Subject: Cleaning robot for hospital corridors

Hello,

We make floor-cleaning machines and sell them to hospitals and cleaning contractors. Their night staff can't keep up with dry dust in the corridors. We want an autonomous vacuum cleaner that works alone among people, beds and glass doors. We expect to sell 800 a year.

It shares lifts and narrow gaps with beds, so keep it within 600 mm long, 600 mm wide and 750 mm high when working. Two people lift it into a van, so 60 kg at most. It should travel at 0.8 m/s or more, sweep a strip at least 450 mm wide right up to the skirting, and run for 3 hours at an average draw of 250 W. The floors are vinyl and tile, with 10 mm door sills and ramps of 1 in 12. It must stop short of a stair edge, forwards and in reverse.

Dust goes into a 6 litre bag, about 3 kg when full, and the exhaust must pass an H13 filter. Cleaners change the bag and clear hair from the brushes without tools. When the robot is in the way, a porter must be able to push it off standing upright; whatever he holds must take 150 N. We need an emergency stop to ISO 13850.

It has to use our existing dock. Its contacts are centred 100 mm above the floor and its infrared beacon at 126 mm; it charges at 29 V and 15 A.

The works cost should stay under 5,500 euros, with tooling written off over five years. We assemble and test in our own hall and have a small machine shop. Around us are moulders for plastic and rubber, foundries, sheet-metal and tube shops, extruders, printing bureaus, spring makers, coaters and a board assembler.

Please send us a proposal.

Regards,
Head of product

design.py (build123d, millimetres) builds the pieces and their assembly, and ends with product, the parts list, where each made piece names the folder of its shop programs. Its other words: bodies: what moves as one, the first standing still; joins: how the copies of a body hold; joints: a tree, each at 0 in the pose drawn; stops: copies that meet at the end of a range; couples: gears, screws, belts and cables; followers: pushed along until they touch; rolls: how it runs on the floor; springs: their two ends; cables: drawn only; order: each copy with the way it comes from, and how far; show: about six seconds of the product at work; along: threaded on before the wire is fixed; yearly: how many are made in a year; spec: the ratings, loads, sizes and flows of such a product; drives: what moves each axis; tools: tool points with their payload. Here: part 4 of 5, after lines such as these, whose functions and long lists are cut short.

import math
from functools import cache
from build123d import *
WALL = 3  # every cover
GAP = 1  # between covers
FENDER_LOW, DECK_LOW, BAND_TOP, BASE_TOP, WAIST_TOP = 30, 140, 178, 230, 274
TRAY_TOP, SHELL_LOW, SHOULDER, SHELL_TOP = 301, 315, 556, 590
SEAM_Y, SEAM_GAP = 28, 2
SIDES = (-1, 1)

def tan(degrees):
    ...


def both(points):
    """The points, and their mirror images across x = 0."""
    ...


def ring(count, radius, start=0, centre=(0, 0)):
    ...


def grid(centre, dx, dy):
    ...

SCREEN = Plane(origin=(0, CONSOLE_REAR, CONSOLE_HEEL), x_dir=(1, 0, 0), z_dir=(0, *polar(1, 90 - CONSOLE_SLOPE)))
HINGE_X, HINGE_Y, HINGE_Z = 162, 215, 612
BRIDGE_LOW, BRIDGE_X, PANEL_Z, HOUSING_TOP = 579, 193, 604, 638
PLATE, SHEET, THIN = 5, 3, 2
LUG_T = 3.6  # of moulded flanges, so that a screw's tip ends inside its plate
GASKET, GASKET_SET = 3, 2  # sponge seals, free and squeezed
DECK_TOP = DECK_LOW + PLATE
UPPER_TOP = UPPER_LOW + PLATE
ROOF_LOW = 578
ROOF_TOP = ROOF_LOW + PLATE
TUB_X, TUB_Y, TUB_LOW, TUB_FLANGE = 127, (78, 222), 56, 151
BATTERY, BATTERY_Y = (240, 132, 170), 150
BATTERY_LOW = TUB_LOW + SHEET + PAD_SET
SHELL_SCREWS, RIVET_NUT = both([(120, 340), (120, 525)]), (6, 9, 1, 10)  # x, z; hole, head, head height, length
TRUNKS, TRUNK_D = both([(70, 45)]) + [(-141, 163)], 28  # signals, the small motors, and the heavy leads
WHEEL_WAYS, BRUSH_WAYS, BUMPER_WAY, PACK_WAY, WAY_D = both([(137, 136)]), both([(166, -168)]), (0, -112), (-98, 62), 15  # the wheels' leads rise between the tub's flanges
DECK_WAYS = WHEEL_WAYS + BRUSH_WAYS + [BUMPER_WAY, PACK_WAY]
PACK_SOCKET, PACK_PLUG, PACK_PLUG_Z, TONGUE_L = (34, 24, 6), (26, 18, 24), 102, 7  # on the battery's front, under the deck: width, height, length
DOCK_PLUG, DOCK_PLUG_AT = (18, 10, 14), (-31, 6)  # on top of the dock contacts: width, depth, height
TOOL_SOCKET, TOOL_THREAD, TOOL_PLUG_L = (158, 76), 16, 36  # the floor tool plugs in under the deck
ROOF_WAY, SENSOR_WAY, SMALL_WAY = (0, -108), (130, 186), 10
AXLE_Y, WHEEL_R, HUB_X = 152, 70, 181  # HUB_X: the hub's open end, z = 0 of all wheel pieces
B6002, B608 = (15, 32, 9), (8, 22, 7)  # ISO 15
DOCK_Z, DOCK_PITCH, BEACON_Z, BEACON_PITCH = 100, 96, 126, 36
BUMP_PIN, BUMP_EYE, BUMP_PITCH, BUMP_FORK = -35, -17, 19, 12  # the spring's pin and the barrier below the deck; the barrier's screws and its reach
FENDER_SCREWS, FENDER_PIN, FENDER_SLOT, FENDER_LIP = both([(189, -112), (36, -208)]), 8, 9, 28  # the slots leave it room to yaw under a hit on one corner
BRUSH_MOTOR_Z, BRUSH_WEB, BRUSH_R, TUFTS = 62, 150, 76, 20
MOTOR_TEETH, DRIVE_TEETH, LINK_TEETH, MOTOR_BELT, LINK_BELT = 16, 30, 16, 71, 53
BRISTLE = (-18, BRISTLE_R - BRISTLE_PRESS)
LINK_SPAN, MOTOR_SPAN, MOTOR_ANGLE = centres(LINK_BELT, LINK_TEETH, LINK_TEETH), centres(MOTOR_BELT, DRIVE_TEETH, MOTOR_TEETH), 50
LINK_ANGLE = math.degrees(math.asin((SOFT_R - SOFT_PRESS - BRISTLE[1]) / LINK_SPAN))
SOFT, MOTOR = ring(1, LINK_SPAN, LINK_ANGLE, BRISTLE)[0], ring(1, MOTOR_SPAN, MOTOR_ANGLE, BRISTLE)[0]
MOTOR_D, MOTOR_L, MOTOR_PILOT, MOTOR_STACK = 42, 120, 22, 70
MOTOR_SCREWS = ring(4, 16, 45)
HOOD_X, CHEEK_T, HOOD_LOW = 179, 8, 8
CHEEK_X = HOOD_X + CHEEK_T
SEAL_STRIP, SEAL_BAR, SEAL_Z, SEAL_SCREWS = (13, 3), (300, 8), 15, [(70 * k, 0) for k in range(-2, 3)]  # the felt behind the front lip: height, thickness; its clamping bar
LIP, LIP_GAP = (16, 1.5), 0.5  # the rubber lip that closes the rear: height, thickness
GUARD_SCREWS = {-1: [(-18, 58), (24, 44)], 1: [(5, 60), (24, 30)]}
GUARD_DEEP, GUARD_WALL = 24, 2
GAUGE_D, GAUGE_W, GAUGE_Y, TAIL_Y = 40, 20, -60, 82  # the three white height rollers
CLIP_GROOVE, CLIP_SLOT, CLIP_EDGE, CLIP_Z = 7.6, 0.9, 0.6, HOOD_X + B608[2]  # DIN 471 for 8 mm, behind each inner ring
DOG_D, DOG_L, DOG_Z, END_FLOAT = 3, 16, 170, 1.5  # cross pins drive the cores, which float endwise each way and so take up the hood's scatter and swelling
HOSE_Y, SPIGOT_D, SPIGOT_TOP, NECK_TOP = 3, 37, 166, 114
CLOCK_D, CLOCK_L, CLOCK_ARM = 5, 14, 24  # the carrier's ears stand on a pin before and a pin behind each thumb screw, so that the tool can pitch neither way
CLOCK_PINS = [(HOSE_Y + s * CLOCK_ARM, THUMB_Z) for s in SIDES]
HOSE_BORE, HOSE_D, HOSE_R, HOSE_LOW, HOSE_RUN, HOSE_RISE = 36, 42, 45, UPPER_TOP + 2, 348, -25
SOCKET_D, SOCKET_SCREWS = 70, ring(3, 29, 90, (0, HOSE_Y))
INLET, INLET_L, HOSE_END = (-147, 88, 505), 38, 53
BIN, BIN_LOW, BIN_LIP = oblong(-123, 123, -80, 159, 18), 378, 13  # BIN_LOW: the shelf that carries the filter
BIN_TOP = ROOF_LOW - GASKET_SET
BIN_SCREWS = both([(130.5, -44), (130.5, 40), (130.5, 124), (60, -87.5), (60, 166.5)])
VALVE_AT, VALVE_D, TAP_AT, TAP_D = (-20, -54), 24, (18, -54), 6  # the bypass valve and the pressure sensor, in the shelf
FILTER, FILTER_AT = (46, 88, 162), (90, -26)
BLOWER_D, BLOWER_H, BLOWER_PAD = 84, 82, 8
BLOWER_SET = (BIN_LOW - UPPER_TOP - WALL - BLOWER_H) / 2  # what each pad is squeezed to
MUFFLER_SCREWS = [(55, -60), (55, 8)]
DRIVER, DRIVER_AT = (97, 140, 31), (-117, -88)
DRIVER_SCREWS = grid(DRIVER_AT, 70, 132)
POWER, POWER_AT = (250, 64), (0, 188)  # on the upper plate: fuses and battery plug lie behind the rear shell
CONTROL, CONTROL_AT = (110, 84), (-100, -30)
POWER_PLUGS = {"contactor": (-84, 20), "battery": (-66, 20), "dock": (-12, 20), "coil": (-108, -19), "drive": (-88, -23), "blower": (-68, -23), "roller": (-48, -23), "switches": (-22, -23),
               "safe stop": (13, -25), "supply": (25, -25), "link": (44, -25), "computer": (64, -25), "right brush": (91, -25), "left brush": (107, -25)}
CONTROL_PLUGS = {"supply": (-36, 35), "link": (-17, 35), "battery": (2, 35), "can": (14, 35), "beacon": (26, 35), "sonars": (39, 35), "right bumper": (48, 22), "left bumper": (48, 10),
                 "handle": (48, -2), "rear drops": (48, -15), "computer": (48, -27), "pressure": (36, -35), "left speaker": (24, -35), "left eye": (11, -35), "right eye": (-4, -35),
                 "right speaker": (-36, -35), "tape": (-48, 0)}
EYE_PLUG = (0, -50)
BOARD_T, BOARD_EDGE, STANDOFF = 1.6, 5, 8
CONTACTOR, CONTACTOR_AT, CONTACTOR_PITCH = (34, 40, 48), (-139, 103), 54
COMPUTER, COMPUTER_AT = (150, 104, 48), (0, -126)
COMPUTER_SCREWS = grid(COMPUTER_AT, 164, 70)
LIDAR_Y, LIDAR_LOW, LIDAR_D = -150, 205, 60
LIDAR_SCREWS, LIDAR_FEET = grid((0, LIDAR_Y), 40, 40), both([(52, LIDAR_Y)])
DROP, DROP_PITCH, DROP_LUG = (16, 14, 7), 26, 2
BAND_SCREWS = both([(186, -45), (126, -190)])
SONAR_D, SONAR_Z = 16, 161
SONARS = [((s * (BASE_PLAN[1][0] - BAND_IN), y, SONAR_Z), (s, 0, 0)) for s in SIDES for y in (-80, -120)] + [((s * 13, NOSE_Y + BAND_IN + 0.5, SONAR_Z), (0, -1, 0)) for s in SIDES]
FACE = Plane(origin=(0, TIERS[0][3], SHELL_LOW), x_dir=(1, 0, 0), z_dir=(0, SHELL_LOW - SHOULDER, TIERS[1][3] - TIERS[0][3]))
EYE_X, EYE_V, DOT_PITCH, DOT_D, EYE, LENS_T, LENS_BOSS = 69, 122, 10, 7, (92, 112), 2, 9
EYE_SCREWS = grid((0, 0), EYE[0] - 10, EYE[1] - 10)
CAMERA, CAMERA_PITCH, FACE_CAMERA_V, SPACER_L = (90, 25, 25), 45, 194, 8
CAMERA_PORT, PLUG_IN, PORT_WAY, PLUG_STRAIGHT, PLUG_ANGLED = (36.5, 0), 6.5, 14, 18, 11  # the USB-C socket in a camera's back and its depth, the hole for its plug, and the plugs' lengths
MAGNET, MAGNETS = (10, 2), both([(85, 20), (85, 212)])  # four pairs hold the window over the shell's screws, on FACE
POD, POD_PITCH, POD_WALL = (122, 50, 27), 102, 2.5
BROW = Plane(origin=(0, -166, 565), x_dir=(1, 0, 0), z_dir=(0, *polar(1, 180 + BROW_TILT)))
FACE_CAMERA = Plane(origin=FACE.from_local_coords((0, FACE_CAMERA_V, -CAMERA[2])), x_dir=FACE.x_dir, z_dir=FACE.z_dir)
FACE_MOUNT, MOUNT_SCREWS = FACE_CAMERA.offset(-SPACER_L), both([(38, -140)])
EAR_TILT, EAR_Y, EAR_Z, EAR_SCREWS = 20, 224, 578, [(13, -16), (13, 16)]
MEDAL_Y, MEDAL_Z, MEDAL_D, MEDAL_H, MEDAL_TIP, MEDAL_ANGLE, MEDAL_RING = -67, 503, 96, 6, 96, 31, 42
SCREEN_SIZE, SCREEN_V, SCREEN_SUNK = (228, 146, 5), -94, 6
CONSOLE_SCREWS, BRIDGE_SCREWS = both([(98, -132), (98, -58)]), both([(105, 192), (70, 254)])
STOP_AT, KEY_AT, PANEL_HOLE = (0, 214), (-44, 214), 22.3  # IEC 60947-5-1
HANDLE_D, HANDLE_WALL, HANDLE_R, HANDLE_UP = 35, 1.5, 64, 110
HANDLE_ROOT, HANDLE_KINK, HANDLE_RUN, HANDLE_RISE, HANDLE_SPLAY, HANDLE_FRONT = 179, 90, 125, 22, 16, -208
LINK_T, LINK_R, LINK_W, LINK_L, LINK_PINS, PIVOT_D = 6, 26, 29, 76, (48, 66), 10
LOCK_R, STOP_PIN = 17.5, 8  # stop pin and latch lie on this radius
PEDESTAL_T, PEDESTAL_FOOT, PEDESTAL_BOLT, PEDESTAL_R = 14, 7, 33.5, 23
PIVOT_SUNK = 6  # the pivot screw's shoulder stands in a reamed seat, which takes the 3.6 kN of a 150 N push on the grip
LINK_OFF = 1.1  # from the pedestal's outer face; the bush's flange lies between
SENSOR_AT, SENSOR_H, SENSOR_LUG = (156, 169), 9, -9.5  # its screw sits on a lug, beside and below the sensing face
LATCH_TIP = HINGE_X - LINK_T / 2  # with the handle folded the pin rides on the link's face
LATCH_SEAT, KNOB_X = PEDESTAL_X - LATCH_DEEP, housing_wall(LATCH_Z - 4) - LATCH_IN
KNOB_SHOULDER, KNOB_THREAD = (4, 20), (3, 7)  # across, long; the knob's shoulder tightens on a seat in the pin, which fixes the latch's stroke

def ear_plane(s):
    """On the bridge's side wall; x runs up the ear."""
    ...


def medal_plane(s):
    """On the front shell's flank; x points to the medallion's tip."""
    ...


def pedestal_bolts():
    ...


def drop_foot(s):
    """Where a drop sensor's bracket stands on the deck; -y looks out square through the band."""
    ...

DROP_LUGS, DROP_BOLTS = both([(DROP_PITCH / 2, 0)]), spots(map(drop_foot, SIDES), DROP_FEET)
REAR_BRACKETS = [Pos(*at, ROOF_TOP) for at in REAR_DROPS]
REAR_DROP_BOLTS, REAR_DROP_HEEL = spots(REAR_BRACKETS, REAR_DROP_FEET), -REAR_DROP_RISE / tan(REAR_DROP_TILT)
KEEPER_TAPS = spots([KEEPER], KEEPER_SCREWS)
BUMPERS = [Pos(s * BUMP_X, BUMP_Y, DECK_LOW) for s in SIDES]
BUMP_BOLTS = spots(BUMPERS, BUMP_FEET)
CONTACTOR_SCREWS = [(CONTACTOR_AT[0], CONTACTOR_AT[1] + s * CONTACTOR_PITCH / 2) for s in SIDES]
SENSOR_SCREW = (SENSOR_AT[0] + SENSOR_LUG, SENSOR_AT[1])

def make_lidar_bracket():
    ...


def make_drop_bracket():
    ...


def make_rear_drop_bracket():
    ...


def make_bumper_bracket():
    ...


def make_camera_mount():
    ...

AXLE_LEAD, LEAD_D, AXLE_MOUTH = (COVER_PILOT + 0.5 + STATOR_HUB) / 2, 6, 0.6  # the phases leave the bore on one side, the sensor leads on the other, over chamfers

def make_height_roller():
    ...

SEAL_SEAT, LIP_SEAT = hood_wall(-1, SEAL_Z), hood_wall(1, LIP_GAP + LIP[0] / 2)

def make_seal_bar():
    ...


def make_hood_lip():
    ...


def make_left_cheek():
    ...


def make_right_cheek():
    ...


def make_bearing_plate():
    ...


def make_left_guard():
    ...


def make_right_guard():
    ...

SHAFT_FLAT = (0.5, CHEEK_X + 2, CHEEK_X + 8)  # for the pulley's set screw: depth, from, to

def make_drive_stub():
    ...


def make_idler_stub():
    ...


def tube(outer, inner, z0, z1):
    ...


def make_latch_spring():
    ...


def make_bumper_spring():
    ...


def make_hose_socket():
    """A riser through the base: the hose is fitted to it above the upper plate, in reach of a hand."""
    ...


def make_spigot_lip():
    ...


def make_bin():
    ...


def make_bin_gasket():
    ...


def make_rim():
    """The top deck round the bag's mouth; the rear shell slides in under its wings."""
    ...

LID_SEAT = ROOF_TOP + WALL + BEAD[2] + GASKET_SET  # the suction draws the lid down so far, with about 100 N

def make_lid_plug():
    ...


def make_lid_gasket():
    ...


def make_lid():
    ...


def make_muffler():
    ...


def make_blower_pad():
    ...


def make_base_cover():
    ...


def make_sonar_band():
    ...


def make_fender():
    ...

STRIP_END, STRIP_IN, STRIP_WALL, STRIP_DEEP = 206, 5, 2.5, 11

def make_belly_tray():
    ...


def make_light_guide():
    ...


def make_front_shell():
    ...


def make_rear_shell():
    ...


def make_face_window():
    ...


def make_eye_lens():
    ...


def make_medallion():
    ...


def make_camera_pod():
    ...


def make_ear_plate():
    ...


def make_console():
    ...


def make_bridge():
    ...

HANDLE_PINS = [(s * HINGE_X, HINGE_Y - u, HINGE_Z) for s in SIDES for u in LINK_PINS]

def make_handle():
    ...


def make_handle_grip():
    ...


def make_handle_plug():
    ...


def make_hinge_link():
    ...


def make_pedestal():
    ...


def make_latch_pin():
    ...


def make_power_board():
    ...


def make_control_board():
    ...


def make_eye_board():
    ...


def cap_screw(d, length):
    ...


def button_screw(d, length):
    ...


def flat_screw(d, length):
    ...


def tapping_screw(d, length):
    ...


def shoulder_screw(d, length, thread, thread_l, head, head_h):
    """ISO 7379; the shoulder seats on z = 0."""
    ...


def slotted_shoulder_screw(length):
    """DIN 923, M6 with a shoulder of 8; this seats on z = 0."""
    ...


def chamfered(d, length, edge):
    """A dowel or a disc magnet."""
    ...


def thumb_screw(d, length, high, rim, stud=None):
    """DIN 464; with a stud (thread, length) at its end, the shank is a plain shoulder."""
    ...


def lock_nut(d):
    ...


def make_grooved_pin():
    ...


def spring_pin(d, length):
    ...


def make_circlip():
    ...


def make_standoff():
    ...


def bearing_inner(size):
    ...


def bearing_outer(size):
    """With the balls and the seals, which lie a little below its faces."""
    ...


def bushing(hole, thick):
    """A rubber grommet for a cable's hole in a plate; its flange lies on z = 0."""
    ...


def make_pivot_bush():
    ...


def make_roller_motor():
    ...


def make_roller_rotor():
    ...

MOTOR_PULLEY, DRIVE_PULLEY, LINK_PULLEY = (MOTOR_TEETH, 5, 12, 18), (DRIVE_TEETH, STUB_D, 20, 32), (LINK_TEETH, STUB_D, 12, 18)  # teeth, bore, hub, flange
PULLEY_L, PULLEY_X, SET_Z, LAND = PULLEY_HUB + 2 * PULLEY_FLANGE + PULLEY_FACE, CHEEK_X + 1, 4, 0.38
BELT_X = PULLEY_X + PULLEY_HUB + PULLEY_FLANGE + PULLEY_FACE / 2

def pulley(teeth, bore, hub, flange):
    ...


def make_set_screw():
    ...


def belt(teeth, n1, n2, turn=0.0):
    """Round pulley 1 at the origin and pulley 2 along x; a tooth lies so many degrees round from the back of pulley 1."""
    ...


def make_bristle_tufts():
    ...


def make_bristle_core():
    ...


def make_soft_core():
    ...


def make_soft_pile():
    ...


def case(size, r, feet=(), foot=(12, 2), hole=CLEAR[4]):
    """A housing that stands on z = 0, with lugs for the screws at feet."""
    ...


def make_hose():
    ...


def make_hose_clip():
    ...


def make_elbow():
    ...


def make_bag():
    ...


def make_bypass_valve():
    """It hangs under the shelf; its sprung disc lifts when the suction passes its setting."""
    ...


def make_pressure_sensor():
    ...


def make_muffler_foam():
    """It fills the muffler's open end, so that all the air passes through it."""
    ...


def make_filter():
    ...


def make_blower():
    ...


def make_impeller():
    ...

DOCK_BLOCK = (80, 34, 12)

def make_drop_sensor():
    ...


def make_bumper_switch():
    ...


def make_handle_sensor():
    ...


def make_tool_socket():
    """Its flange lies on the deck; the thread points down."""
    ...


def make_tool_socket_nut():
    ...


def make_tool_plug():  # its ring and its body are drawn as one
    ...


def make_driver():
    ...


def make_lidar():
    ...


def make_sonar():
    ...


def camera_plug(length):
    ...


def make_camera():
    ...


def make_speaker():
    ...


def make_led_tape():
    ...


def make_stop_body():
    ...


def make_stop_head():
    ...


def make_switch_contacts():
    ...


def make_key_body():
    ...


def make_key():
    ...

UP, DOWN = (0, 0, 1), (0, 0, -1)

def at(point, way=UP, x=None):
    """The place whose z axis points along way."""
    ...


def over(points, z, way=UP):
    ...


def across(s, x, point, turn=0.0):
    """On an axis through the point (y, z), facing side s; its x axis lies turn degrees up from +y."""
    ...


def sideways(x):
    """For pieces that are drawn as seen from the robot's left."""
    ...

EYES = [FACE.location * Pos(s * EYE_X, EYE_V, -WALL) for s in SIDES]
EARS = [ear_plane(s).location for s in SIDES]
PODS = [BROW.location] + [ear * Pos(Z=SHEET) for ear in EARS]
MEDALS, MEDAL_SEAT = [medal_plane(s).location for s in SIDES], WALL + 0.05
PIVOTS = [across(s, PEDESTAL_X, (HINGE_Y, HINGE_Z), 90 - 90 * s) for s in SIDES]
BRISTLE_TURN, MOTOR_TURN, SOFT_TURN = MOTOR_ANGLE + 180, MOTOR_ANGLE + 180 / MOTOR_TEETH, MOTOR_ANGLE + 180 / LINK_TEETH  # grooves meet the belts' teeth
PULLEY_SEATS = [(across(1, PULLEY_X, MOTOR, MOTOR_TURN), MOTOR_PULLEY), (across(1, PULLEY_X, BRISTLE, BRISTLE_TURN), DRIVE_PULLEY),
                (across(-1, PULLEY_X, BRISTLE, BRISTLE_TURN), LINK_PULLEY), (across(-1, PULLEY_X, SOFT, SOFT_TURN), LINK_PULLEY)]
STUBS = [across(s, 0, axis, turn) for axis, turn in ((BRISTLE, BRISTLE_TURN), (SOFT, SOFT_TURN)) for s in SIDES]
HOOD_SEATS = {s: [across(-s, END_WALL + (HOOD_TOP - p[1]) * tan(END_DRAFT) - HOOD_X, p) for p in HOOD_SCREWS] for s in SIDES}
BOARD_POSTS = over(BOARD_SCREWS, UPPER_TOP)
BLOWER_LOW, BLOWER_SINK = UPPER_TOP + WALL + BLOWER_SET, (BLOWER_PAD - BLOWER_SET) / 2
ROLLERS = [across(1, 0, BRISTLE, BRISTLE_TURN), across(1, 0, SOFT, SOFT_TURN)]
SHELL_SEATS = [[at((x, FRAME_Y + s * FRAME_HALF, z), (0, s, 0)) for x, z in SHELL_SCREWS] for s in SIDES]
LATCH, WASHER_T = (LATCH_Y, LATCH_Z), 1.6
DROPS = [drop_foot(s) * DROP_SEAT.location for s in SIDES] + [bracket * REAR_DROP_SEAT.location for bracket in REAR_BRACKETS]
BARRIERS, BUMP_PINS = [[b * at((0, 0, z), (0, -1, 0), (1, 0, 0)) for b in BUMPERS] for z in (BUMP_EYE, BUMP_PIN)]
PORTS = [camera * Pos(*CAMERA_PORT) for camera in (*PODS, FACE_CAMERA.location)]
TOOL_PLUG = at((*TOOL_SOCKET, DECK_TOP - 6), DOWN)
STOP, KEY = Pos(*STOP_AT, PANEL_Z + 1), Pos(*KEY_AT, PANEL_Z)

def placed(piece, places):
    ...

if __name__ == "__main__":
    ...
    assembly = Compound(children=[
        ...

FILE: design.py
        SEAL_SEAT.offset(-SEAL_STRIP[1] - THIN).location * make_seal_bar(),  # Seal bar-1
        *placed(button_screw(3, 8), [SEAL_SEAT.location * p for p in over(SEAL_SCREWS, WALL)]),  # Seal screw
        LIP_SEAT.offset(-LIP[1]).location * make_hood_lip(),  # Hood lip-1
        sideways(HOOD_X) * make_left_cheek(),  # Left cheek-1
        sideways(-HOOD_X) * make_right_cheek(),  # Right cheek-1
        *placed(spring_pin(CLOCK_D, CLOCK_L), [across(s, HOOD_X + CLOCK_L / 2 + 1, pin) for s in SIDES for pin in CLOCK_PINS]),  # Cheek pin
        *placed(cap_screw(4, 10), HOOD_SEATS[1]),  # Hood screw
        *placed(thumb_screw(4, 10, 9.5, 3.5), HOOD_SEATS[-1]),  # Cheek screw
        sideways(CHEEK_X) * make_left_guard(),  # Left guard-1
        sideways(-CHEEK_X) * make_right_guard(),  # Right guard-1
        *placed(button_screw(4, 30), [across(s, CHEEK_X + GUARD_DEEP, p) for s in SIDES for p in GUARD_SCREWS[s]]),  # Guard screw
        *placed(make_drive_stub(), STUBS[:3]),  # Drive stub
        STUBS[3] * make_idler_stub(),  # Idler stub-1
        ROLLERS[0] * make_bristle_core(),  # Bristle core-1
        ROLLERS[0] * make_bristle_tufts(),  # Bristle tufts-1
        ROLLERS[1] * make_soft_core(),  # Soft core-1
        ROLLERS[1] * make_soft_pile(),  # Soft pile-1
        *placed(spring_pin(DOG_D, DOG_L), [stub * at((0, 0, DOG_Z), (1, 0, 0)) for stub in STUBS[:2]]),  # Bristle pin
        *placed(spring_pin(DOG_D, DOG_L), [stub * at((0, 0, DOG_Z), (1, 0, 0)) for stub in STUBS[2:]]),  # Soft pin
        *placed(bearing_inner(B608), [across(s, HOOD_X, BRISTLE) for s in SIDES]),  # Bristle bearing inner
        *placed(bearing_outer(B608), [across(s, HOOD_X, BRISTLE) for s in SIDES]),  # Bristle bearing outer
        *placed(bearing_inner(B608), [across(s, HOOD_X, SOFT) for s in SIDES]),  # Soft bearing inner
        *placed(bearing_outer(B608), [across(s, HOOD_X, SOFT) for s in SIDES]),  # Soft bearing outer
        *placed(make_bearing_plate(), [across(s, HOOD_X - THIN, BRISTLE, LINK_ANGLE) for s in SIDES]),  # Bearing plate
        *placed(button_screw(3, 8), [across(-s, THIN - HOOD_X, p) for s in SIDES for p in KEEPER_TAPS]),  # Bearing plate screw
        *placed(make_circlip(), [stub * Pos(Z=CLIP_Z) for stub in STUBS[:2]]),  # Bristle circlip
        *placed(make_circlip(), [stub * Pos(Z=CLIP_Z) for stub in STUBS[2:]]),  # Soft circlip
        across(1, HOOD_X, MOTOR) * make_roller_motor(),  # Roller motor-1
        across(1, HOOD_X, MOTOR, MOTOR_TURN) * make_roller_rotor(),  # Roller rotor-1
        *placed(cap_screw(3, 10), [across(1, CHEEK_X - 3.5, (MOTOR[0] + u, MOTOR[1] + v)) for u, v in MOTOR_SCREWS]),  # Motor screw
        PULLEY_SEATS[0][0] * pulley(*MOTOR_PULLEY),  # Motor pulley-1
        PULLEY_SEATS[1][0] * pulley(*DRIVE_PULLEY),  # Drive pulley-1
        *placed(pulley(*LINK_PULLEY), [seat for seat, _ in PULLEY_SEATS[2:]]),  # Link pulley
        *placed(make_set_screw(), [seat * at((size[1] / 2 - SHAFT_FLAT[0] + 3, 0, SET_Z), (1, 0, 0)) for seat, size in PULLEY_SEATS]),  # Set screw
        across(1, BELT_X, BRISTLE, MOTOR_ANGLE) * belt(MOTOR_BELT, DRIVE_TEETH, MOTOR_TEETH),  # Motor belt-1
        across(-1, BELT_X, BRISTLE, LINK_ANGLE) * belt(LINK_BELT, LINK_TEETH, LINK_TEETH, MOTOR_ANGLE - LINK_ANGLE),  # Link belt-1
        *placed(make_height_roller(), [across(s, CHEEK_X + WASHER_T + 0.2, (GAUGE_Y, GAUGE_D / 2)) for s in SIDES] + [across(1, 0.2 - GAUGE_W / 2, (TAIL_Y, GAUGE_D / 2))]),  # Height roller
        *placed(tube(12, 6.4, 0, WASHER_T), [across(s, CHEEK_X, (GAUGE_Y, GAUGE_D / 2)) for s in SIDES]),  # Height washer
        *placed(slotted_shoulder_screw(GAUGE_W), [across(s, CHEEK_X + WASHER_T, (GAUGE_Y, GAUGE_D / 2)) for s in SIDES]),  # Height axle
        across(1, -15, (TAIL_Y, GAUGE_D / 2)) * shoulder_screw(8, 30, 6, 11, 13, 5.5),  # Tail axle-1
        across(-1, 15, (TAIL_Y, GAUGE_D / 2)) * lock_nut(6),  # Tail nut-1
        Pos(0, HOSE_Y, DECK_TOP) * make_spigot_lip(),  # Spigot lip-1
        Pos(0, HOSE_Y, DECK_TOP + GASKET_SET) * make_hose_socket(),  # Hose socket-1
        *placed(cap_screw(4, 10), over(SOCKET_SCREWS, DECK_TOP + GASKET_SET + 3)),  # Socket screw
        make_hose(),  # Hose-1
        *placed(make_hose_clip(), [Pos(0, HOSE_Y, HOSE_LOW + 3), at((INLET[0], HOSE_END - 4, INLET[2]), (0, -1, 0), (1, 0, 0))]),  # Hose clip
        Pos(INLET) * make_elbow(),  # Elbow-1
        make_bin(),  # Bin-1
        Pos(Z=BIN_TOP) * make_bin_gasket(),  # Bin gasket-1
        *placed(cap_screw(4, 10), over(BIN_SCREWS, BIN_TOP - LUG_T, DOWN)),  # Bin screw
        Pos(*VALVE_AT, BIN_LOW) * make_bypass_valve(),  # Bypass valve-1
        Pos(*TAP_AT, BIN_LOW) * make_pressure_sensor(),  # Pressure sensor-1
        make_bag(),  # Dust bag-1
        Pos(*FILTER_AT, BIN_LOW + WALL) * make_filter(),  # Filter-1
        make_rim(),  # Rim-1
        make_lid(),  # Lid-1
        make_lid_plug(),  # Lid plug-1
        Pos(Z=LID_SEAT - GASKET) * make_lid_gasket(),  # Lid gasket-1
        make_muffler(),  # Muffler-1
        *placed(cap_screw(4, 8), over(MUFFLER_SCREWS, UPPER_TOP + WALL)),  # Muffler screw
        make_muffler_foam(),  # Muffler foam-1
        *placed(make_blower_pad(), [Pos(*FILTER_AT, BLOWER_LOW + z - BLOWER_SINK) for z in (-BLOWER_SET, BLOWER_H)]),  # Blower pad
        Pos(*FILTER_AT, BLOWER_LOW) * make_blower(),  # Blower-1
        Pos(*FILTER_AT, BLOWER_LOW) * make_impeller(),  # Impeller-1
        Pos(*DRIVER_AT, DECK_TOP) * make_driver(),  # Wheel driver-1
        *placed(cap_screw(4, 6), over(DRIVER_SCREWS, DECK_TOP + 2)),  # Driver screw
        Pos(*CONTACTOR_AT, UPPER_TOP) * case(CONTACTOR, 4, [(0, s * CONTACTOR_PITCH / 2) for s in SIDES]),  # Contactor-1
        *placed(cap_screw(4, 6), over(CONTACTOR_SCREWS, UPPER_TOP + 2)),  # Contactor screw
        *placed(make_standoff(), BOARD_POSTS),  # Standoff
        Pos(*POWER_AT, UPPER_TOP + STANDOFF) * make_power_board(),  # Power board-1
        Pos(*CONTROL_AT, UPPER_TOP + STANDOFF) * make_control_board(),  # Control board-1
        *placed(cap_screw(3, 6), [p * Pos(Z=STANDOFF + BOARD_T) for p in BOARD_POSTS]),  # Board screw
        Pos(*COMPUTER_AT, UPPER_TOP) * case(COMPUTER, 5, grid((0, 0), 164, 70)),  # Computer-1
        *placed(cap_screw(4, 6), over(COMPUTER_SCREWS, UPPER_TOP + 2)),  # Computer screw
        Pos(0, LIDAR_Y, DECK_TOP) * make_lidar_bracket(),  # Lidar bracket-1
        *placed(cap_screw(4, 6), over(LIDAR_FEET, DECK_TOP + THIN)),  # Lidar bracket screw
        Pos(0, LIDAR_Y, LIDAR_LOW) * make_lidar(),  # Lidar-1
        *placed(cap_screw(3, 6), over(LIDAR_SCREWS, LIDAR_LOW - THIN, DOWN)),  # Lidar screw
        *placed(make_sonar(), [at(*sonar) for sonar in SONARS]),  # Sonar
        *placed(make_drop_bracket(), map(drop_foot, SIDES)),  # Drop bracket
        *placed(cap_screw(4, 6), over(DROP_BOLTS, DECK_TOP + THIN)),  # Drop bracket screw
        *placed(make_rear_drop_bracket(), REAR_BRACKETS),  # Rear drop bracket
        *placed(cap_screw(4, 6), over(REAR_DROP_BOLTS, ROOF_TOP + THIN)),  # Rear bracket screw
        *placed(make_drop_sensor(), DROPS),  # Drop sensor
        *placed(button_screw(3, 6), [drop * p for drop in DROPS for p in over(DROP_LUGS, DROP_LUG)]),  # Drop sensor screw
        *placed(bushing(WAY_D, PLATE), over(DECK_WAYS, DECK_TOP) + over([ROOF_WAY], ROOF_TOP)),  # Way bushing
        *placed(bushing(TRUNK_D, PLATE), over(TRUNKS, UPPER_TOP)),  # Trunk bushing
        Pos(*SENSOR_WAY, ROOF_TOP) * bushing(SMALL_WAY, PLATE),  # Sensor bushing-1
        Pos(*TOOL_SOCKET, DECK_TOP) * make_tool_socket(),  # Tool socket-1
        at((*TOOL_SOCKET, DECK_LOW), DOWN) * make_tool_socket_nut(),  # Tool socket nut-1
        TOOL_PLUG * make_tool_plug(),  # Tool plug-1
        make_fender(),  # Fender-1
        *placed(slotted_shoulder_screw(WALL + GAP), over(FENDER_SCREWS, DECK_LOW, DOWN)),  # Fender screw
        *placed(make_bumper_bracket(), BUMPERS),  # Bumper bracket
        *placed(cap_screw(4, 8), over(BUMP_BOLTS, DECK_LOW - SHEET, DOWN)),  # Bumper bracket screw
        *placed(make_bumper_switch(), BARRIERS),  # Bumper switch
        *placed(cap_screw(3, 6), [barrier * p for barrier in BARRIERS for p in over(both([(BUMP_PITCH / 2, 0)]), 2.5)]),  # Bumper switch screw
        *placed(cap_screw(6, 20), [pin * at((0, 0, -SHEET), DOWN) for pin in BUMP_PINS]),  # Bumper pin
        *placed(make_bumper_spring(), BUMP_PINS),  # Bumper spring
        make_sonar_band(),  # Sonar band-1
        *placed(button_screw(4, 8), over(BAND_SCREWS, DECK_TOP + LUG_T)),  # Band screw
        make_base_cover(),  # Base cover-1
        make_belly_tray(),  # Belly tray-1
        make_light_guide(),  # Light guide-1
        make_led_tape(),  # LED tape-1
        make_front_shell(),  # Front shell-1
        make_rear_shell(),  # Rear shell-1
        *placed(cap_screw(4, 14), [seat * Pos(Z=RIVET_NUT[2] + WALL) for seat in SHELL_SEATS[0]]),  # Front shell screw
        *placed(cap_screw(4, 14), [seat * Pos(Z=RIVET_NUT[2] + WALL) for seat in SHELL_SEATS[1]]),  # Rear shell screw
        FACE.offset(-WALL).location * make_face_window(),  # Face window-1
        *placed(chamfered(*MAGNET, 0.15), [FACE.location * p for p in over(MAGNETS, -WALL - MAGNET[1])]),  # Window magnet
        *placed(chamfered(*MAGNET, 0.15), [FACE.location * p for p in over(MAGNETS, -WALL - 2 * MAGNET[1])]),  # Shell magnet
        *placed(make_eye_lens(), EYES),  # Eye lens
        *placed(make_eye_board(), [eye * Pos(Z=-LENS_T - LENS_BOSS - BOARD_T) for eye in EYES]),  # Eye board
        *placed(tapping_screw(2.9, 9.5), [eye * p for eye in EYES for p in over(EYE_SCREWS, -LENS_T - LENS_BOSS - BOARD_T, DOWN)]),  # Eye screw
        *placed(make_medallion(), MEDALS),  # Medallion
        *placed(button_screw(3, 14), [m * p for m in MEDALS for p in over(ring(4, MEDAL_RING), MEDAL_H)]),  # Medallion screw
        *placed(lock_nut(3), [m * p for m in MEDALS for p in over(ring(4, MEDAL_RING), -MEDAL_SEAT, DOWN)]),  # Medallion nut
        *placed(make_speaker(), [m * Pos(Z=-MEDAL_SEAT) for m in MEDALS]),  # Speaker
        make_camera_mount(),  # Camera mount-1
        *placed(cap_screw(4, 8), over(MOUNT_SCREWS, ROOF_LOW - SHEET, DOWN)),  # Mount screw
        *placed(make_camera(), PODS + [FACE_CAMERA.location]),  # Depth camera
        *placed(camera_plug(PLUG_ANGLED), PORTS[:3]),  # Camera plug
        PORTS[3] * camera_plug(PLUG_STRAIGHT),  # Face plug-1
        *placed(make_camera_pod(), PODS),  # Camera pod
        *placed(tube(4, 3, -4, 0), [pod * p for pod in PODS for p in over(both([(POD_PITCH / 2, 0)]), 0, DOWN)]),  # Pod insert
        *placed(cap_screw(3, 6), [BROW.location * p for p in over(both([(CAMERA_PITCH / 2, 0), (POD_PITCH / 2, 0)]), -SHEET, DOWN)]),  # Brow screw
        *placed(tube(6, 3.2, 0, SPACER_L), [FACE_MOUNT.location * Pos(s * CAMERA_PITCH / 2) for s in SIDES]),  # Camera spacer
        *placed(cap_screw(3, 14), [FACE_MOUNT.location * p for p in over(both([(CAMERA_PITCH / 2, 0)]), -SHEET, DOWN)]),  # Face screw
        *placed(make_ear_plate(), EARS),  # Ear plate
        *placed(flat_screw(3, 6), [ear * p for ear in EARS for p in over(both([(CAMERA_PITCH / 2, 0), (POD_PITCH / 2, 0)]), 0, DOWN)]),  # Ear plate screw
        *placed(button_screw(3, 6), [ear * p for ear in EARS for p in over(EAR_SCREWS, -WALL, DOWN)]),  # Ear screw
        make_console(),  # Console-1
        *placed(button_screw(4, 8), over(CONSOLE_SCREWS, ROOF_TOP + WALL)),  # Console screw
        SCREEN.location * Pos(0, SCREEN_V, -SCREEN_SUNK - SCREEN_SIZE[2]) * case(SCREEN_SIZE, 8),  # Touchscreen-1
        make_bridge(),  # Bridge-1
        *placed(button_screw(4, 8), over(BRIDGE_SCREWS, ROOF_TOP + WALL)),  # Bridge screw
        Pos(*STOP_AT, PANEL_Z) * tube(45, PANEL_HOLE, 0, 1),  # Stop legend-1
        STOP * make_stop_body(),  # Stop body-1
        STOP * make_stop_head(),  # Stop head-1
        Pos(*STOP_AT, PANEL_Z - WALL) * make_switch_contacts(),  # Stop contacts-1
        KEY * make_key_body(),  # Key body-1
        KEY * make_key(),  # Key-1
        Pos(*KEY_AT, PANEL_Z - WALL) * make_switch_contacts(),  # Key contacts-1
        *placed(make_pedestal(), PIVOTS),  # Pedestal
        *placed(button_screw(5, 25), over(pedestal_bolts(), ROOF_TOP + PEDESTAL_FOOT)),  # Pedestal bolt
        *placed(lock_nut(5), over(pedestal_bolts(), ROOF_LOW - SHEET, DOWN)),  # Pedestal nut
        *placed(make_grooved_pin(), [p * Pos(0, -LOCK_R, 1 - PEDESTAL_T) for p in PIVOTS]),  # Stop pin
        across(1, -LATCH_TIP, LATCH) * make_latch_pin(),  # Latch pin-1
        across(-1, LATCH_SEAT, LATCH) * make_latch_spring(),  # Latch spring-1
        across(1, -KNOB_X, LATCH) * thumb_screw(*KNOB_SHOULDER, 9.5, 3.5, KNOB_THREAD),  # Latch knob-1
        *placed(shoulder_screw(PIVOT_D, 10 + PIVOT_SUNK, 8, 13, 16, 7), [p * Pos(Z=-PIVOT_SUNK) for p in PIVOTS]),  # Pivot screw
        *placed(make_pivot_bush(), [p * at((0, 0, LINK_OFF), DOWN) for p in PIVOTS]),  # Pivot bush
        *placed(tube(20, 10.5, 0, 2), [p * Pos(Z=LINK_OFF + LINK_T + 0.4) for p in PIVOTS]),  # Pivot washer
        *placed(make_hinge_link(), [sideways(s * HINGE_X - LINK_T / 2) * Pos(HINGE_Y, HINGE_Z) for s in SIDES]),  # Hinge link
        *placed(make_handle_plug(), [at((s * HINGE_X, HANDLE_ROOT, HINGE_Z), (0, -1, 0), (1, 0, 0)) for s in SIDES]),  # Handle plug
        make_handle(),  # Handle-1
        make_handle_grip(),  # Handle grip-1
        *placed(spring_pin(5, HANDLE_D), [across(1, x, (y, z)) for x, y, z in HANDLE_PINS]),  # Handle pin
        Pos(*SENSOR_AT, ROOF_TOP) * make_handle_sensor(),  # Handle sensor-1
        Pos(*SENSOR_SCREW, ROOF_TOP + 2) * button_screw(3, 6),  # Sensor screw-1
    ])


# ---------------------------------------------------------------- product
COPIES = {"Tub screw": 4, "Battery pad": 2, "Strap screw": 2, "Dock screw": 2, "Receiver screw": 2, "Post": 6, "Post foot bolt": 6, "Post head bolt": 6, "Frame foot screw": 6,
          "Frame head screw": 6, "Rivet nut": 8, "Axle block": 2, "Block dowel": 4, "Block bolt": 6, "Axle cap": 2, "Cap bolt": 4, "Axle": 2, "Stator key": 2, "Wheel stator": 2, "Wheel rotor": 2,
          "Encoder head": 2, "Encoder ring": 2, "Hub": 2, "Hub cover": 2, "Tyre": 2, "Wheel bearing inner": 4, "Wheel bearing outer": 4, "Wave washer": 2, "Wheel seal": 2, "Hub screw": 12, "Castor screw": 4,
          "Castor wheel": 2, "Tip screw": 4, "Tip nut": 4, "Tip roller": 2, "Tip axle": 2, "Tip axle nut": 2, "Brush bracket": 2, "Brush bracket screw": 4, "Brush motor": 2,
          "Brush shaft": 2, "Brush motor screw": 6, "Brush hub": 2, "Brush tufts": 2, "Brush screw": 2, "Spigot screw": 2, "Guide bush": 2, "Bush screw": 8, "Guide rod": 2, "Float spring": 2, "Rod screw": 2,
          "Spring seat": 2, "Seat screw": 2, "Thumb screw": 2, "Seal screw": 5, "Cheek pin": 4, "Hood screw": 2, "Cheek screw": 2, "Guard screw": 4, "Drive stub": 3, "Bristle pin": 2, "Soft pin": 2,
          "Bristle bearing inner": 2, "Bristle bearing outer": 2, "Soft bearing inner": 2, "Soft bearing outer": 2,
          "Bearing plate": 2, "Bearing plate screw": 4, "Bristle circlip": 2, "Soft circlip": 2, "Motor screw": 4, "Link pulley": 2, "Set screw": 4, "Height roller": 3, "Height washer": 2,
          "Height axle": 2, "Socket screw": 3, "Hose clip": 2, "Bin screw": 10, "Muffler screw": 2, "Blower pad": 2, "Driver screw": 4, "Contactor screw": 2, "Standoff": 10, "Board screw": 10,
          "Computer screw": 4, "Lidar bracket screw": 2, "Lidar screw": 4, "Sonar": 6, "Drop bracket": 2, "Drop bracket screw": 4, "Rear drop bracket": 2, "Rear bracket screw": 4,
          "Drop sensor": 4, "Drop sensor screw": 8, "Way bushing": 7, "Trunk bushing": 3,
          "Fender screw": 4, "Bumper bracket": 2, "Bumper bracket screw": 4, "Bumper switch": 2, "Bumper switch screw": 4, "Bumper pin": 2, "Bumper spring": 2, "Band screw": 4,
          "Front shell screw": 4, "Rear shell screw": 4, "Window magnet": 4, "Shell magnet": 4, "Eye lens": 2, "Eye board": 2, "Eye screw": 8, "Medallion": 2, "Medallion screw": 8,
          "Medallion nut": 8, "Speaker": 2, "Mount screw": 2, "Depth camera": 4, "Camera plug": 3, "Camera pod": 3, "Pod insert": 6, "Brow screw": 4, "Camera spacer": 2, "Face screw": 2, "Ear plate": 2,
          "Ear plate screw": 8, "Ear screw": 4, "Console screw": 4, "Bridge screw": 4, "Pedestal": 2, "Pedestal bolt": 4, "Pedestal nut": 4, "Stop pin": 2, "Pivot screw": 2, "Pivot bush": 2, "Pivot washer": 2,
          "Hinge link": 2, "Handle plug": 2, "Handle pin": 4}
S235, AL6061, AL5052, PC_ABS, ACETAL = "mild steel S235", "aluminium 6061-T6", "aluminium 5052-H32", "PC-ABS", "acetal (POM)"
FOAM = "foam"  # soft closed-cell EPDM sponge; drawn at its free thickness
GREY, BLACK, GLOW = "#39393b plastic", "#1c1c1e plastic", "#c4f4f6 plastic"
HUB_MOTOR = "frameless outrunner motor for 5.5 inch hubs, 24 V 150 W, 4.5 N m, with Hall sensors"
ENCODER = "magnetic ring encoder, 1024 counts, 5 V"
CASTOR_UNIT = "hooded castor with two 75 mm wheels and an M10 x 20 stem, 75 kg"
GEAR_MOTOR = "spur gear motor with offset 6 mm D shaft, 24 V 10 W, 100 rpm, 0.35 N m"
ROLLER_MOTOR = "brushless motor 42 mm with driver, current limit and speed output, 24 V 80 W, 1900 rpm, 0.4 N m"
CIRCLIP = "shaft circlip DIN 471 8 x 0.8, groove 7.6 x 0.9"
BRUSH_ROLLER, SOFT_ROLLER = "bristle roller 70 x 350, V rows", "microfibre roller 40 x 350"
BLOWER = "brushless vacuum motor 84 mm with impeller, driver, speed output and thermal cut-out, 24 V 200 W"
STOP_UNIT, KEY_UNIT = "emergency stop button 22 mm, 30 mm head, twist release", "panel key switch 22 mm, 2 positions, maintained"
LIDAR_TAPS = [(x, y - LIDAR_Y) for x, y in LIDAR_SCREWS]
LEFT, RIGHT, AHEAD, BEHIND = (1, 0, 0), (-1, 0, 0), (0, -1, 0), (0, 1, 0)
HANDS = ((1, "right", -1), (2, "left", 1))  # copy number, name and side


def made(folder, material, finish, **more):
    return {"folder": folder, "material": material, "finish": finish, **more}


def bought(name, material, finish, grams, **more):
    return {"bought": name, "material": material, "finish": finish, "grams": grams, **more}


def standard(name):
    return {"bought": name}


def thread(male, d, pitch, start, end):
    return {"male": male, "d": d, "pitch": pitch, "from": start, "to": end}


def taps(d, points, z0, z1):
    return [thread(False, d, 0.5, (x, y, z0), (x, y, z1)) for x, y in points]


def pulley_thread(teeth, bore, hub, flange):
    return [thread(False, 3, 0.5, (bore / 2, 0, SET_Z), (hub / 2, 0, SET_Z))]


COLLAR_THREAD = [thread(False, 22, 1.5, (0, 0, -12.5), (0, 0, 0))]


def every(*names):
    """All copies of these pieces; a name with a number stands for itself."""
    return [copy for name in names for copy in ([name] if name[-1].isdigit() or name[0] == "@" else [f"{name}-{k + 1}" for k in range(COPIES.get(name, 1))])]


def share(name, k, parts=2):
    """The copies of a piece that go to the k-th of several like groups."""
    each = COPIES[name] // parts
    return every(name)[(k - 1) * each:k * each]


def joined(a, b, how):
    """Each copy of a with the copy of b that it belongs to."""
    a, b = every(a), every(b)
    return [[one, b[k * len(b) // len(a)], how] for k, one in enumerate(a)]


def put(names, way=None, travel=60, **more):
    return {"put": every(*names.split(", ")) if isinstance(names, str) else names, **({"from": tuple(way), "travel": travel} if way else {}), **more}


def group(name, *steps):
    return {"group": name, "steps": list(steps)}


def hinge(name, on, point, axis, **more):
    return {"name": name, "type": "hinge", "on": on, "moves": name, "at": point, "axis": axis, **more}


def slide(name, on, point, axis, span, **more):
    return {"name": name, "type": "slide", "on": on, "moves": name, "at": point, "axis": axis, "range": span, **more}


*DECK_BUSHINGS, ROOF_BUSHING = every("Way bushing")
STUB_COPIES = every("Drive stub", "Idler stub")  # of the bristle roller, right and left, then of the soft roller
CARRIAGE = every("Carrier", "Spigot", "Spigot screw", "Neck seal", "Guide rod", "Rod screw", "Spring seat", "Seat screw")  # what stays on the robot when the floor tool is taken off


def wheel_steps(k, side, s):
    out, inward = (s, 0, 0), (-s, 0, 0)
    inner, outer = share("Wheel bearing inner", k), share("Wheel bearing outer", k)
    return [group(f"{side} hub cover", put(f"Hub cover-{k}"), put([inner[0], outer[0]], out), put(f"Wheel seal-{k}", inward), put(f"Encoder ring-{k}", out)),
            group(f"{side} hub", put(f"Hub-{k}"), put([inner[1], outer[1]], inward), put(f"Wheel rotor-{k}", inward), put(f"Tyre-{k}", out)),
            group(f"{side} wheel", put(f"Axle-{k}"), put(f"Stator key-{k}", (0, 0, s), 20), put(f"Wheel stator-{k}", out), put(f"Encoder head-{k}", inward), put(f"@{side} hub cover", inward),
                  put(f"Wave washer-{k}", out, 20), put(f"@{side} hub", out), put(share("Hub screw", k), inward, 20))]

def cheek_steps(k, side, s):
    """Each cheek is a unit with its stubs, belt, guard and height roller."""
    out, inward = (s, 0, 0), (-s, 0, 0)
    stubs = [group(f"{side} {name.lower()} stub", put([STUB_COPIES[n]]), put(f"{name} pin-{k}", Plane(STUBS[n]).x_dir, 20)) for name, n in (("Bristle", k - 1), ("Soft", k + 1))]
    drive = [put("Roller motor, Roller rotor", inward), put("Motor screw", out, 40), put("Motor pulley, Drive pulley", out, 30)] if s > 0 else [put("Link pulley", out, 30)]
    screws = [put(f"Set screw-{n + 1}", Plane(PULLEY_SEATS[n][0]).x_dir, 12) for n in ((0, 1) if s > 0 else (2, 3))]
    return [*stubs, group(f"{side} cheek", put(f"{side.title()} cheek"), put(share("Cheek pin", k), out, 20), put(f"Bristle bearing inner-{k}, Bristle bearing outer-{k}", inward, 20), put(f"Soft bearing inner-{k}, Soft bearing outer-{k}", inward, 20),
                          put(f"Bearing plate-{k}", inward, 20), put(share("Bearing plate screw", k), inward, 20),
                          put(f"@{side} bristle stub, @{side} soft stub", inward, 40), put(f"Bristle circlip-{k}, Soft circlip-{k}", out, 30), *drive, *screws,
                          put("Motor belt" if s > 0 else "Link belt", in_place="wound"),  # each belt is laid round its two pulleys and slid on with them
                          *[put(names, out, 40) for names in (f"{side.title()} guard", share("Guard screw", k), f"Height washer-{k}", f"Height roller-{k}", f"Height axle-{k}")])]


def brush_steps(k, side, s):
    return [group(f"{side} brush drive", put(f"Brush bracket-{k}"), put(f"Brush motor-{k}, Brush shaft-{k}", UP, 110), put(share("Brush motor screw", k), DOWN, 20)),
            group(f"{side} brush", put(f"Brush hub-{k}"), put(f"Brush tufts-{k}", DOWN, 30))]


def ear_steps(k, side, s):
    out = ear_plane(s).z_dir
    return [group(f"{side} pod", put(f"Camera pod-{k + 1}"), put(share("Pod insert", k + 1, 3), -out, 20)),
            group(f"{side} ear", put(f"Ear plate-{k}"), put(f"Depth camera-{k + 1}", out), put(f"@{side} pod", out), put(share("Ear plate screw", k), -out, 20))]


def hinge_steps(k, side, s):
    out = (s, 0, 0)
    latch = [put("Latch spring", out, 30), put("Latch pin", out, 30)] * (s < 0)  # the link shuts them in
    return [group(f"{side} link", put(f"Hinge link-{k}"), put(f"Pivot bush-{k}", (-s, 0, 0), 20)),
            group(f"{side} hinge", put(f"Pedestal-{k}"), put(f"Stop pin-{k}", out, 30), *latch, put(f"@{side} link", out, 30), put(f"Pivot washer-{k}", out, 30), put(f"Pivot screw-{k}", out, 30))]


def sensor_steps(k, side, s):
    drops = [(f"{side} drop sensor", "Drop bracket", k), (f"{side} rear drop sensor", "Rear drop bracket", k + 2)]
    return [*[group(name, put(f"{bracket}-{k}"), *[put(copies, Plane(DROPS[n - 1]).z_dir, 20) for copies in (f"Drop sensor-{n}", share("Drop sensor screw", n, 4))]) for name, bracket, n in drops],
            group(f"{side} bumper seat", put(f"Bumper bracket-{k}"), put(f"Bumper switch-{k}", AHEAD, 20), put(share("Bumper switch screw", k), AHEAD, 20), put(f"Bumper pin-{k}", BEHIND, 30), put(f"Bumper spring-{k}", AHEAD, 30))]


def frame_steps(k, side, s):
    nuts = every("Rivet nut")[k - 1::2]
    return [group(f"{side} frame", put(f"{side.title()} side frame"), put(nuts[:2], AHEAD, 20), put(nuts[2:], BEHIND, 20))]


def medal_steps(k, side, s):
    out = medal_plane(s).z_dir
    return [put(f"Medallion-{k}", out, 20), put(share("Medallion screw", k), out, 20), put(share("Medallion nut", k), -out, 20), put(f"Speaker-{k}", -out, 30)]


def on_both_sides(steps):
    return [step for hand in HANDS for step in steps(*hand)]


def cable(d, *corners, riding=0):
    """A cable along straights, bent to over three diameters at each corner; its last corners may ride on the floor tool."""
    p = [Vector(c) for c in corners]
    stops = [(0, p[0], (p[1] - p[0]).normalized())]
    for k in range(1, len(p) - 1):
        a, b = (p[k] - p[k - 1]).normalized(), (p[k + 1] - p[k]).normalized()
        radius, half = 3.2 * d, a.get_angle(b) / 2
        middle = p[k] + (b - a).normalized() * (radius / math.cos(math.radians(half)) - radius)
        stops += [(k, p[k] - a * radius * tan(half), a), (k, middle, (a + b).normalized()), (k, p[k] + b * radius * tan(half), b)]
    stops.append((len(p) - 1, p[-1], (p[-1] - p[-2]).normalized()))
    return {"d": d, "finish": "black rubber", "through": [["tool" if k >= len(p) - riding else "frame", tuple(point), tuple(way)] for k, point, way in stops]}


def power(plug, z, dx=0):
    """From a plug of the power board straight up to z."""
    x, y = [a + b for a, b in zip(POWER_AT, POWER_PLUGS[plug])]
    return (x + dx, y, UPPER_TOP + STANDOFF + BOARD_T), (x + dx, y, z)


def control(plug, z):
    x, y = [a + b for a, b in zip(CONTROL_AT, CONTROL_PLUGS[plug])]
    return (x, y, UPPER_TOP + STANDOFF + BOARD_T), (x, y, z)


def computer(x, y, z):
    return (x, y, UPPER_TOP + COMPUTER[2]), (x, y, z)


def through(way, u, v, z0, z1):
    """Through a bushing, off its middle by (u, v): the cables lie in it side by side."""
    return (way[0] + u, way[1] + v, z0), (way[0] + u, way[1] + v, z1)


def lead(place, length, point=(0, 0, 0)):
    """Straight out of the back of a unit."""
    return (place * Pos(point)).position, (place * Pos(point) * Pos(Z=-length)).position


def sonar(k, s):
    """The bus enters above (1) and leaves below (-1)."""
    return lead(Pos(Z=1.5 * s) * at(*SONARS[k]), 11, (0, 0, -18))


def angled(k, length):
    """Out of the side of a camera's angled plug."""
    return [(PORTS[k] * Pos(x, 0, 2.5 - PLUG_ANGLED)).position for x in (-6 - length, -6)]


def to_wheel(s, z, side, bore):
    """Over the deck, and straight down beside the tub into the axle: the tub drops past it."""
    x = s * (TUB_X + 4)
    return (x, 72, z), *through(WHEEL_WAYS[s > 0], 0, side, z, 124), (x, AXLE_Y + bore, 96), (x, AXLE_Y + bore, WHEEL_R), (s * (HUB_X + AXLE_LEAD + 3), AXLE_Y + bore, WHEEL_R)


def to_pack(u, v, z):
    return through(PACK_WAY, u, v, z, PACK_PLUG_Z + PACK_PLUG[1] / 2)


def to_dock(u, z):
    """Down the battery's back, and into the plug on the dock contacts."""
    x, y = DOCK_PLUG_AT[0] + u, TUB_Y[1] + DOCK_PLUG_AT[1]
    return (x, y - 3.5, z), (x, y - 3.5, 170), (x, y, 150), (x, y, DOCK_Z + DOCK_BLOCK[1] / 2 + DOCK_PLUG[2])


def to_brush(s, z):
    return through(BRUSH_WAYS[s > 0], 2 * s, 2, z, BRUSH_MOTOR_Z + 55)


def to_ear(k, s):
    return (s * 173, -85, 355), (s * 173, 130, 530), (s * 165.5, 168, 566), (s * 165.5, 170, 587), *angled(k, 18)


def to_bridge(u, z):
    """From the control board under the bin and up its rear left corner."""
    return (u - 31, 20, z), (u - 31, 62 - u, 285.5), (136 + u, 130 - u, 285.5), (136 + u, 176, 285.5), (136 + u, 176, 544), *through(SENSOR_WAY, u, 0, 566, 593)


RIGHT_TRUNK, LEFT_TRUNK, REAR_TRUNK = TRUNKS
DRIVER_BACK, PACK_Z = DRIVER_AT[1] + DRIVER[1] / 2 - 11, BATTERY_LOW + BATTERY[2] + 12
WHEEL_LEADS = [(5, 163, 2.5, 1.75), (3.5, 157, -3, -2.6)]  # phases and sensors: diameter, height over the floor, and place in the bushing and in the axle

# Supply: the battery gives 25.6 V, 30 A through its own 40 A fuse and two cores of 6 mm2, and reports current, charge and temperature by CAN.
# The dock charges it at 29 V, 15 A, through two cores of 2.5 mm2, a 20 A fuse and an ideal diode, so that its contacts are dead off the dock; their voltage is read, and a receiver, wired through their plug, finds the dock's beacon.
# On the power board, behind a blade fuse each; the first four also lie behind the contactor (two cores of 6 mm2):
#   drive 25.6 V, 25 A, two cores of 4 mm2: wheel driver (2 x 15 A, CAN); to each hub motor three phases of 1.5 mm2 in a sleeve, and a cable for its Hall sensors and encoder
#   blower 25.6 V, 10 A and roller motor 25.6 V, 5 A: each has its driver inside, is set by a PWM lead and reports its speed
#   brushes 25.6 V, 5 A: a 3.6 A bridge driver each, which limits the current to 1.5 A and reports it
#   logic 25.6 V, 5 A: through the key switch to the stop circuit and the two converters
#   12 V, 5 A: computer, and from it lidar, touchscreen and four depth cameras (USB), 44 W in all
#   5 V, 3 A: control board, and from it six sonars and four drop sensors (one bus), two bumper switches, dock receiver, handle and pressure sensors, eyes, LED tape and speakers
# Stop: one contact of the button opens the contactor's coil; the other takes the safe stop signal from the wheel driver and blocks the speed leads of blower, rollers and brushes.
# The contactor holds itself in by its auxiliary contact, which also shows a welded one: after a stop it closes only on a start from the screen, once a resistor has charged the drivers.
# The hub motors have no holding brake. Under power the driver holds them in place, and frees them only in manual mode with the handle up; after a stop, with the key off
# or with the supply lost, its relays short the phases, and on a ramp of 1 in 12 the robot creeps at 0.3 m/s at most.
CABLES = [
    *[cable(5.5, *power("battery", 362 - 3 * k, 3.6 * k), (3.6 * k - 66, 163, 362 - 3 * k), *through(REAR_TRUNK, 3.6 * k, -6.5, 362 - 3 * k, PACK_Z + 3.2 * k), *to_pack(2.85 * k, 1.2, PACK_Z + 3.2 * k)) for k in SIDES],
    *[cable(5.5, *power("contactor", 376 - 3 * k, 3.6 * k), (3.6 * k - 84, 170, 376 - 3 * k), (CONTACTOR_AT[0], 170, 376 - 3 * k), *through(CONTACTOR_AT, 0, 8 * k, 376 - 3 * k, UPPER_TOP + CONTACTOR[2])) for k in SIDES],
    *[cable(3.8, *power("dock", 350 - 2.2 * k, 2.5 * k), (2.5 * k - 12, 172, 350 - 2.2 * k), *through(REAR_TRUNK, 2.5 * k, 6.5, 350 - 2.2 * k, 203 - 3 * k), (2.5 * k - 141, 224.5, 203 - 3 * k), *to_dock(-2 - 2.2 * k, 203 - 3 * k)) for k in SIDES],
    *[cable(4.5, *power("drive", 338 + 2.5 * k, 3.6 * k), *through(REAR_TRUNK, -2.6 * k, 0.5, 338 + 2.5 * k, 168 - 2.5 * k), (-166, 70, 168 - 2.5 * k), (-155, DRIVER_BACK, 168 - 2.5 * k)) for k in SIDES],
    cable(3.5, *power("coil", 303), (-108, CONTACTOR_AT[1], 303), (CONTACTOR_AT[0] + CONTACTOR[0] / 2, CONTACTOR_AT[1], 303)),
    cable(5.5, *power("switches", 420), (-5, 172, 500), (-5, 172, 563), (-5, 195, 563)),
    cable(3.5, (STOP_AT[0] - 10, STOP_AT[1], 563), (KEY_AT[0] + 10, KEY_AT[1], 563)),
    cable(3, *power("safe stop", 302), (13, 145, 302), (-50, 105, 302), *through(RIGHT_TRUNK, 0, 8, 302, 176), (-84, 10, 176), (-84, -8, 171), (-84, DRIVER_BACK, 171)),
    cable(3, *control("can", 302), *through(RIGHT_TRUNK, -6, -6, 302, 184), (-77, 10, 184), (-77, -8, 171), (-77, DRIVER_BACK, 171)),
    cable(3, *control("battery", 302), *through(RIGHT_TRUNK, -8, 2, 302, 215), *to_pack(0, -3.6, 215)),
    *[cable(d, (-89, DRIVER_BACK, z), (-89, 22, z), *to_wheel(-1, z, side, bore)) for d, z, side, bore in WHEEL_LEADS],
    *[cable(d, (-73, DRIVER_BACK, z), (-73, 72, z), *to_wheel(1, z, side, bore)) for d, z, side, bore in WHEEL_LEADS],
    cable(5, *power("blower", 308), (-68, 138, 308), (-48, 122, 294), (30, 62, 294), (30, FILTER_AT[1], 294), (30, FILTER_AT[1], 345), (FILTER_AT[0] - BLOWER_D / 2, FILTER_AT[1], 345)),
    cable(4.5, *power("roller", 306.5), (-48, 142, 306.5), (-28, 128, 294), (10, 104, 294), *through(LEFT_TRUNK, -3, 5, 298, 200), (120, TOOL_SOCKET[1], 200), *through(TOOL_SOCKET, 0, 0, 200, DECK_TOP + 8)),
    cable(4.5, *through(TOOL_SOCKET, 0, 0, DECK_TOP - 6 - TOOL_PLUG_L, 78), (30, 66, 78), (30, *MOTOR), (HOOD_X - MOTOR_L, *MOTOR), riding=3),
    cable(3, *power("left brush", 302), *through(LEFT_TRUNK, 6, -2, 302, 186), (82, -30, 186), *to_brush(1, 186)),
    cable(3, *power("right brush", 302), *through(LEFT_TRUNK, 0, -6, 302, 192), (70, -100, 192), (-120, -100, 192), *to_brush(-1, 192)),
    cable(4, *power("computer", 305), (64, 110, 305), (36, 60, 305), (36, -74, 305)),
    cable(5, *power("link", 308), (44, 112, 308), (-117, 50, 308), *control("link", 308)[::-1]),
    cable(3.5, *power("supply", 303), (25, 138, 303), (-10, 110, 308), (-100, 76, 308), (-136, 50, 303), *control("supply", 303)[::-1]),
    cable(3.5, *control("computer", 306), (-52, -74, 306)),
    cable(3.5, (0, LIDAR_Y, LIDAR_LOW), (0, LIDAR_Y, 184), (-56, -84, 184), (-56, -30, 200), *through(RIGHT_TRUNK, 8, 0, 200, 307), (-38, 20, 307), (-38, -74, 316)),
    cable(5, *computer(*ROOF_WAY, 623)),
    cable(3.5, *computer(8, -135, 545), *angled(0, 22)),
    cable(3.5, *computer(CAMERA_PORT[0], -130, 400), *lead(PORTS[3], 16, (0, 0, -PLUG_STRAIGHT))[::-1]),
    *[cable(3, *computer(s * 60, -90, 355), *to_ear(k, s)) for k, _, s in HANDS],
    *[cable(2.5, *control(f"{side} eye", 346), (s * EYE_X, -160, 360), *lead(EYES[k - 1], 14, (*EYE_PLUG, -LENS_T - LENS_BOSS - BOARD_T))[::-1]) for k, side, s in HANDS],
    *[cable(2.5, *control(f"{side} speaker", 338), *way, *lead(MEDALS[k - 1], 32, (0, 0, -16))[::-1]) for (k, side, _), way in zip(HANDS, ([], [(-60, -80, 338), (145, -80, 338)]))],
    cable(2.5, *control("tape", 330), (-197.5, SEAM_Y, 330), (-197.5, SEAM_Y, TRAY_TOP + STRIP_WALL + 10)),
    cable(2.5, *control("pressure", 322), *through(TAP_AT, 0, 0, 322, BIN_LOW - 9)),
    cable(2, *control("handle", 302), (-33, -20, 302), *to_bridge(-2, 302), (140, 171, 590), (SENSOR_AT[0] - 5, 171, 590)),
    cable(2, *control("rear drops", 302), (-29, -30, 302), *to_bridge(2, 302), (134, 226, 595), *lead(DROPS[3], 9.5, (1.5, 0, 0))[::-1]),
    cable(2, *lead(DROPS[3], 9.5, (-1.5, 0, 0)), (85, 240, 596), (-85, 240, 596), *lead(DROPS[2], 9.5)[::-1]),
    cable(2.5, *control("beacon", 301), *through(RIGHT_TRUNK, -1, 2, 301, 256), (-26, 100, 245), (-26, 219.5, 245), (-26, 219.5, 215), *to_dock(5, 195)),
    cable(2, *through((0, TUB_Y[1]), 0, 5, BEACON_Z + 7, 140), *through((30, TUB_Y[1]), 0, 5, 140, DOCK_Z + DOCK_BLOCK[1] / 2)),
    *[cable(2.5, *control(f"{side} bumper", z), (-44, 14, z), *through(RIGHT_TRUNK, *spot, z, low), (-52, -40, low), (-52, -84, low), *through(BUMPER_WAY, 2 * s, 0, low, 124), *lead(BARRIERS[k - 1], 48)[::-1])
      for (k, side, s), z, spot, low in zip(HANDS, (300, 303), ((6, -7), (3, -2.5)), (172, 177))],
    cable(2.5, *control("sonars", 300), *through(RIGHT_TRUNK, 0, -8, 300, 206), (-84, -34, 206), (-174, -34, 190), *sonar(0, 1)[::-1]),
    *[cable(2.5, *sonar(a, -1), *sonar(b, 1)[::-1]) for a, b in ((0, 1), (4, 5), (3, 2))],
    *[cable(2.5, *sonar(side, s), (s * 178, -178, SONAR_Z), *lead(DROPS[s > 0], 18, (1.5 * s, 0, 0))[::-1]) for side, s in ((1, -1), (3, 1))],
    *[cable(2.5, *lead(DROPS[s > 0], 18, (-1.5 * s, 0, 0)), (s * 46, -186, SONAR_Z), *sonar(front, -s)[::-1]) for front, s in ((4, -1), (5, 1))],
]


product = {
    "name": "Autonomous vacuum cleaning robot",
    "yearly": 800,
    "pieces": {
        "Deck": made("deck", S235, "black paint"),
        "Battery tub": made("battery_tub", S235, "black paint"),
        "Tub screw": standard("ISO4762 M5x8"),
        "Battery pad": made("battery_pad", FOAM, "black foam"),
        "Battery": bought("LiFePO4 battery pack 25.6 V 30 Ah with protection board, thermistor, 40 A fuse, and CAN for current, charge and temperature", "ABS", "#27486e plastic", 8500),
        "Battery plug": bought("keyed battery plug with catch, 2 poles 45 A and 3 for CAN, leads at right angles", "PA6", "yellow plastic", 22),
        "Battery strap": made("battery_strap", S235, "black paint"),
        "Strap screw": standard("ISO4762 M4x6"),
        "Dock contacts": bought("docking contact block, 2 poles, 30 V 20 A", "PA6", "copper", 90),
        "Dock plug": bought("keyed plug with catch, 2 poles 20 A and 3 for signals", "PA6", "black plastic", 6),
        "Dock screw": standard("ISO4762 M3x6"),
        "Dock receiver": bought("infrared receiver for the dock's beacon, 5 V", "ABS", "black plastic", 6),
        "Receiver screw": standard("ISO4762 M3x6"),
        "Post": made("post", AL6061, "aluminium"),
        "Post foot bolt": standard("ISO4762 M6x16"),
        "Post head bolt": standard("ISO4762 M6x16"),
        "Upper plate": made("upper_plate", S235, "black paint"),
        "Left side frame": made("left_side_frame", S235, "black paint"),
        "Right side frame": made("right_side_frame", S235, "black paint"),
        "Frame foot screw": standard("ISO7380 M5x8"),
        "Top plate": made("top_plate", S235, "black paint"),
        "Frame head screw": standard("ISO7380 M5x8"),
        "Rivet nut": bought("blind rivet nut M4, flat head, sheet 0.5-3, steel", "steel", "zinc steel", 1.4, threads=[thread(False, 4, 0.7, (0, 0, -5.5), (0, 0, -10))]),
        "Axle block": made("axle_block", AL6061, "aluminium"),
        "Block dowel": standard("ISO2338 8x12"),
        "Block bolt": standard("ISO4762 M6x16"),
        "Axle cap": made("axle_cap", S235, "zinc steel"),
        "Cap bolt": standard("ISO4762 M6x16"),
        "Axle": made("axle", "steel C45", "blackened steel"),
        "Stator key": bought("parallel key DIN6885 A 6 x 6 x 14, steel C45", "steel", "steel", 3.6),
        "Wheel stator": bought(HUB_MOTOR, "steel", "copper", 720),
        "Wheel rotor": bought(HUB_MOTOR, "steel", "steel", 290),
        "Encoder head": bought(ENCODER, "PA6", "green plastic", 2),
        "Encoder ring": bought(ENCODER, "steel", "black steel", 9),
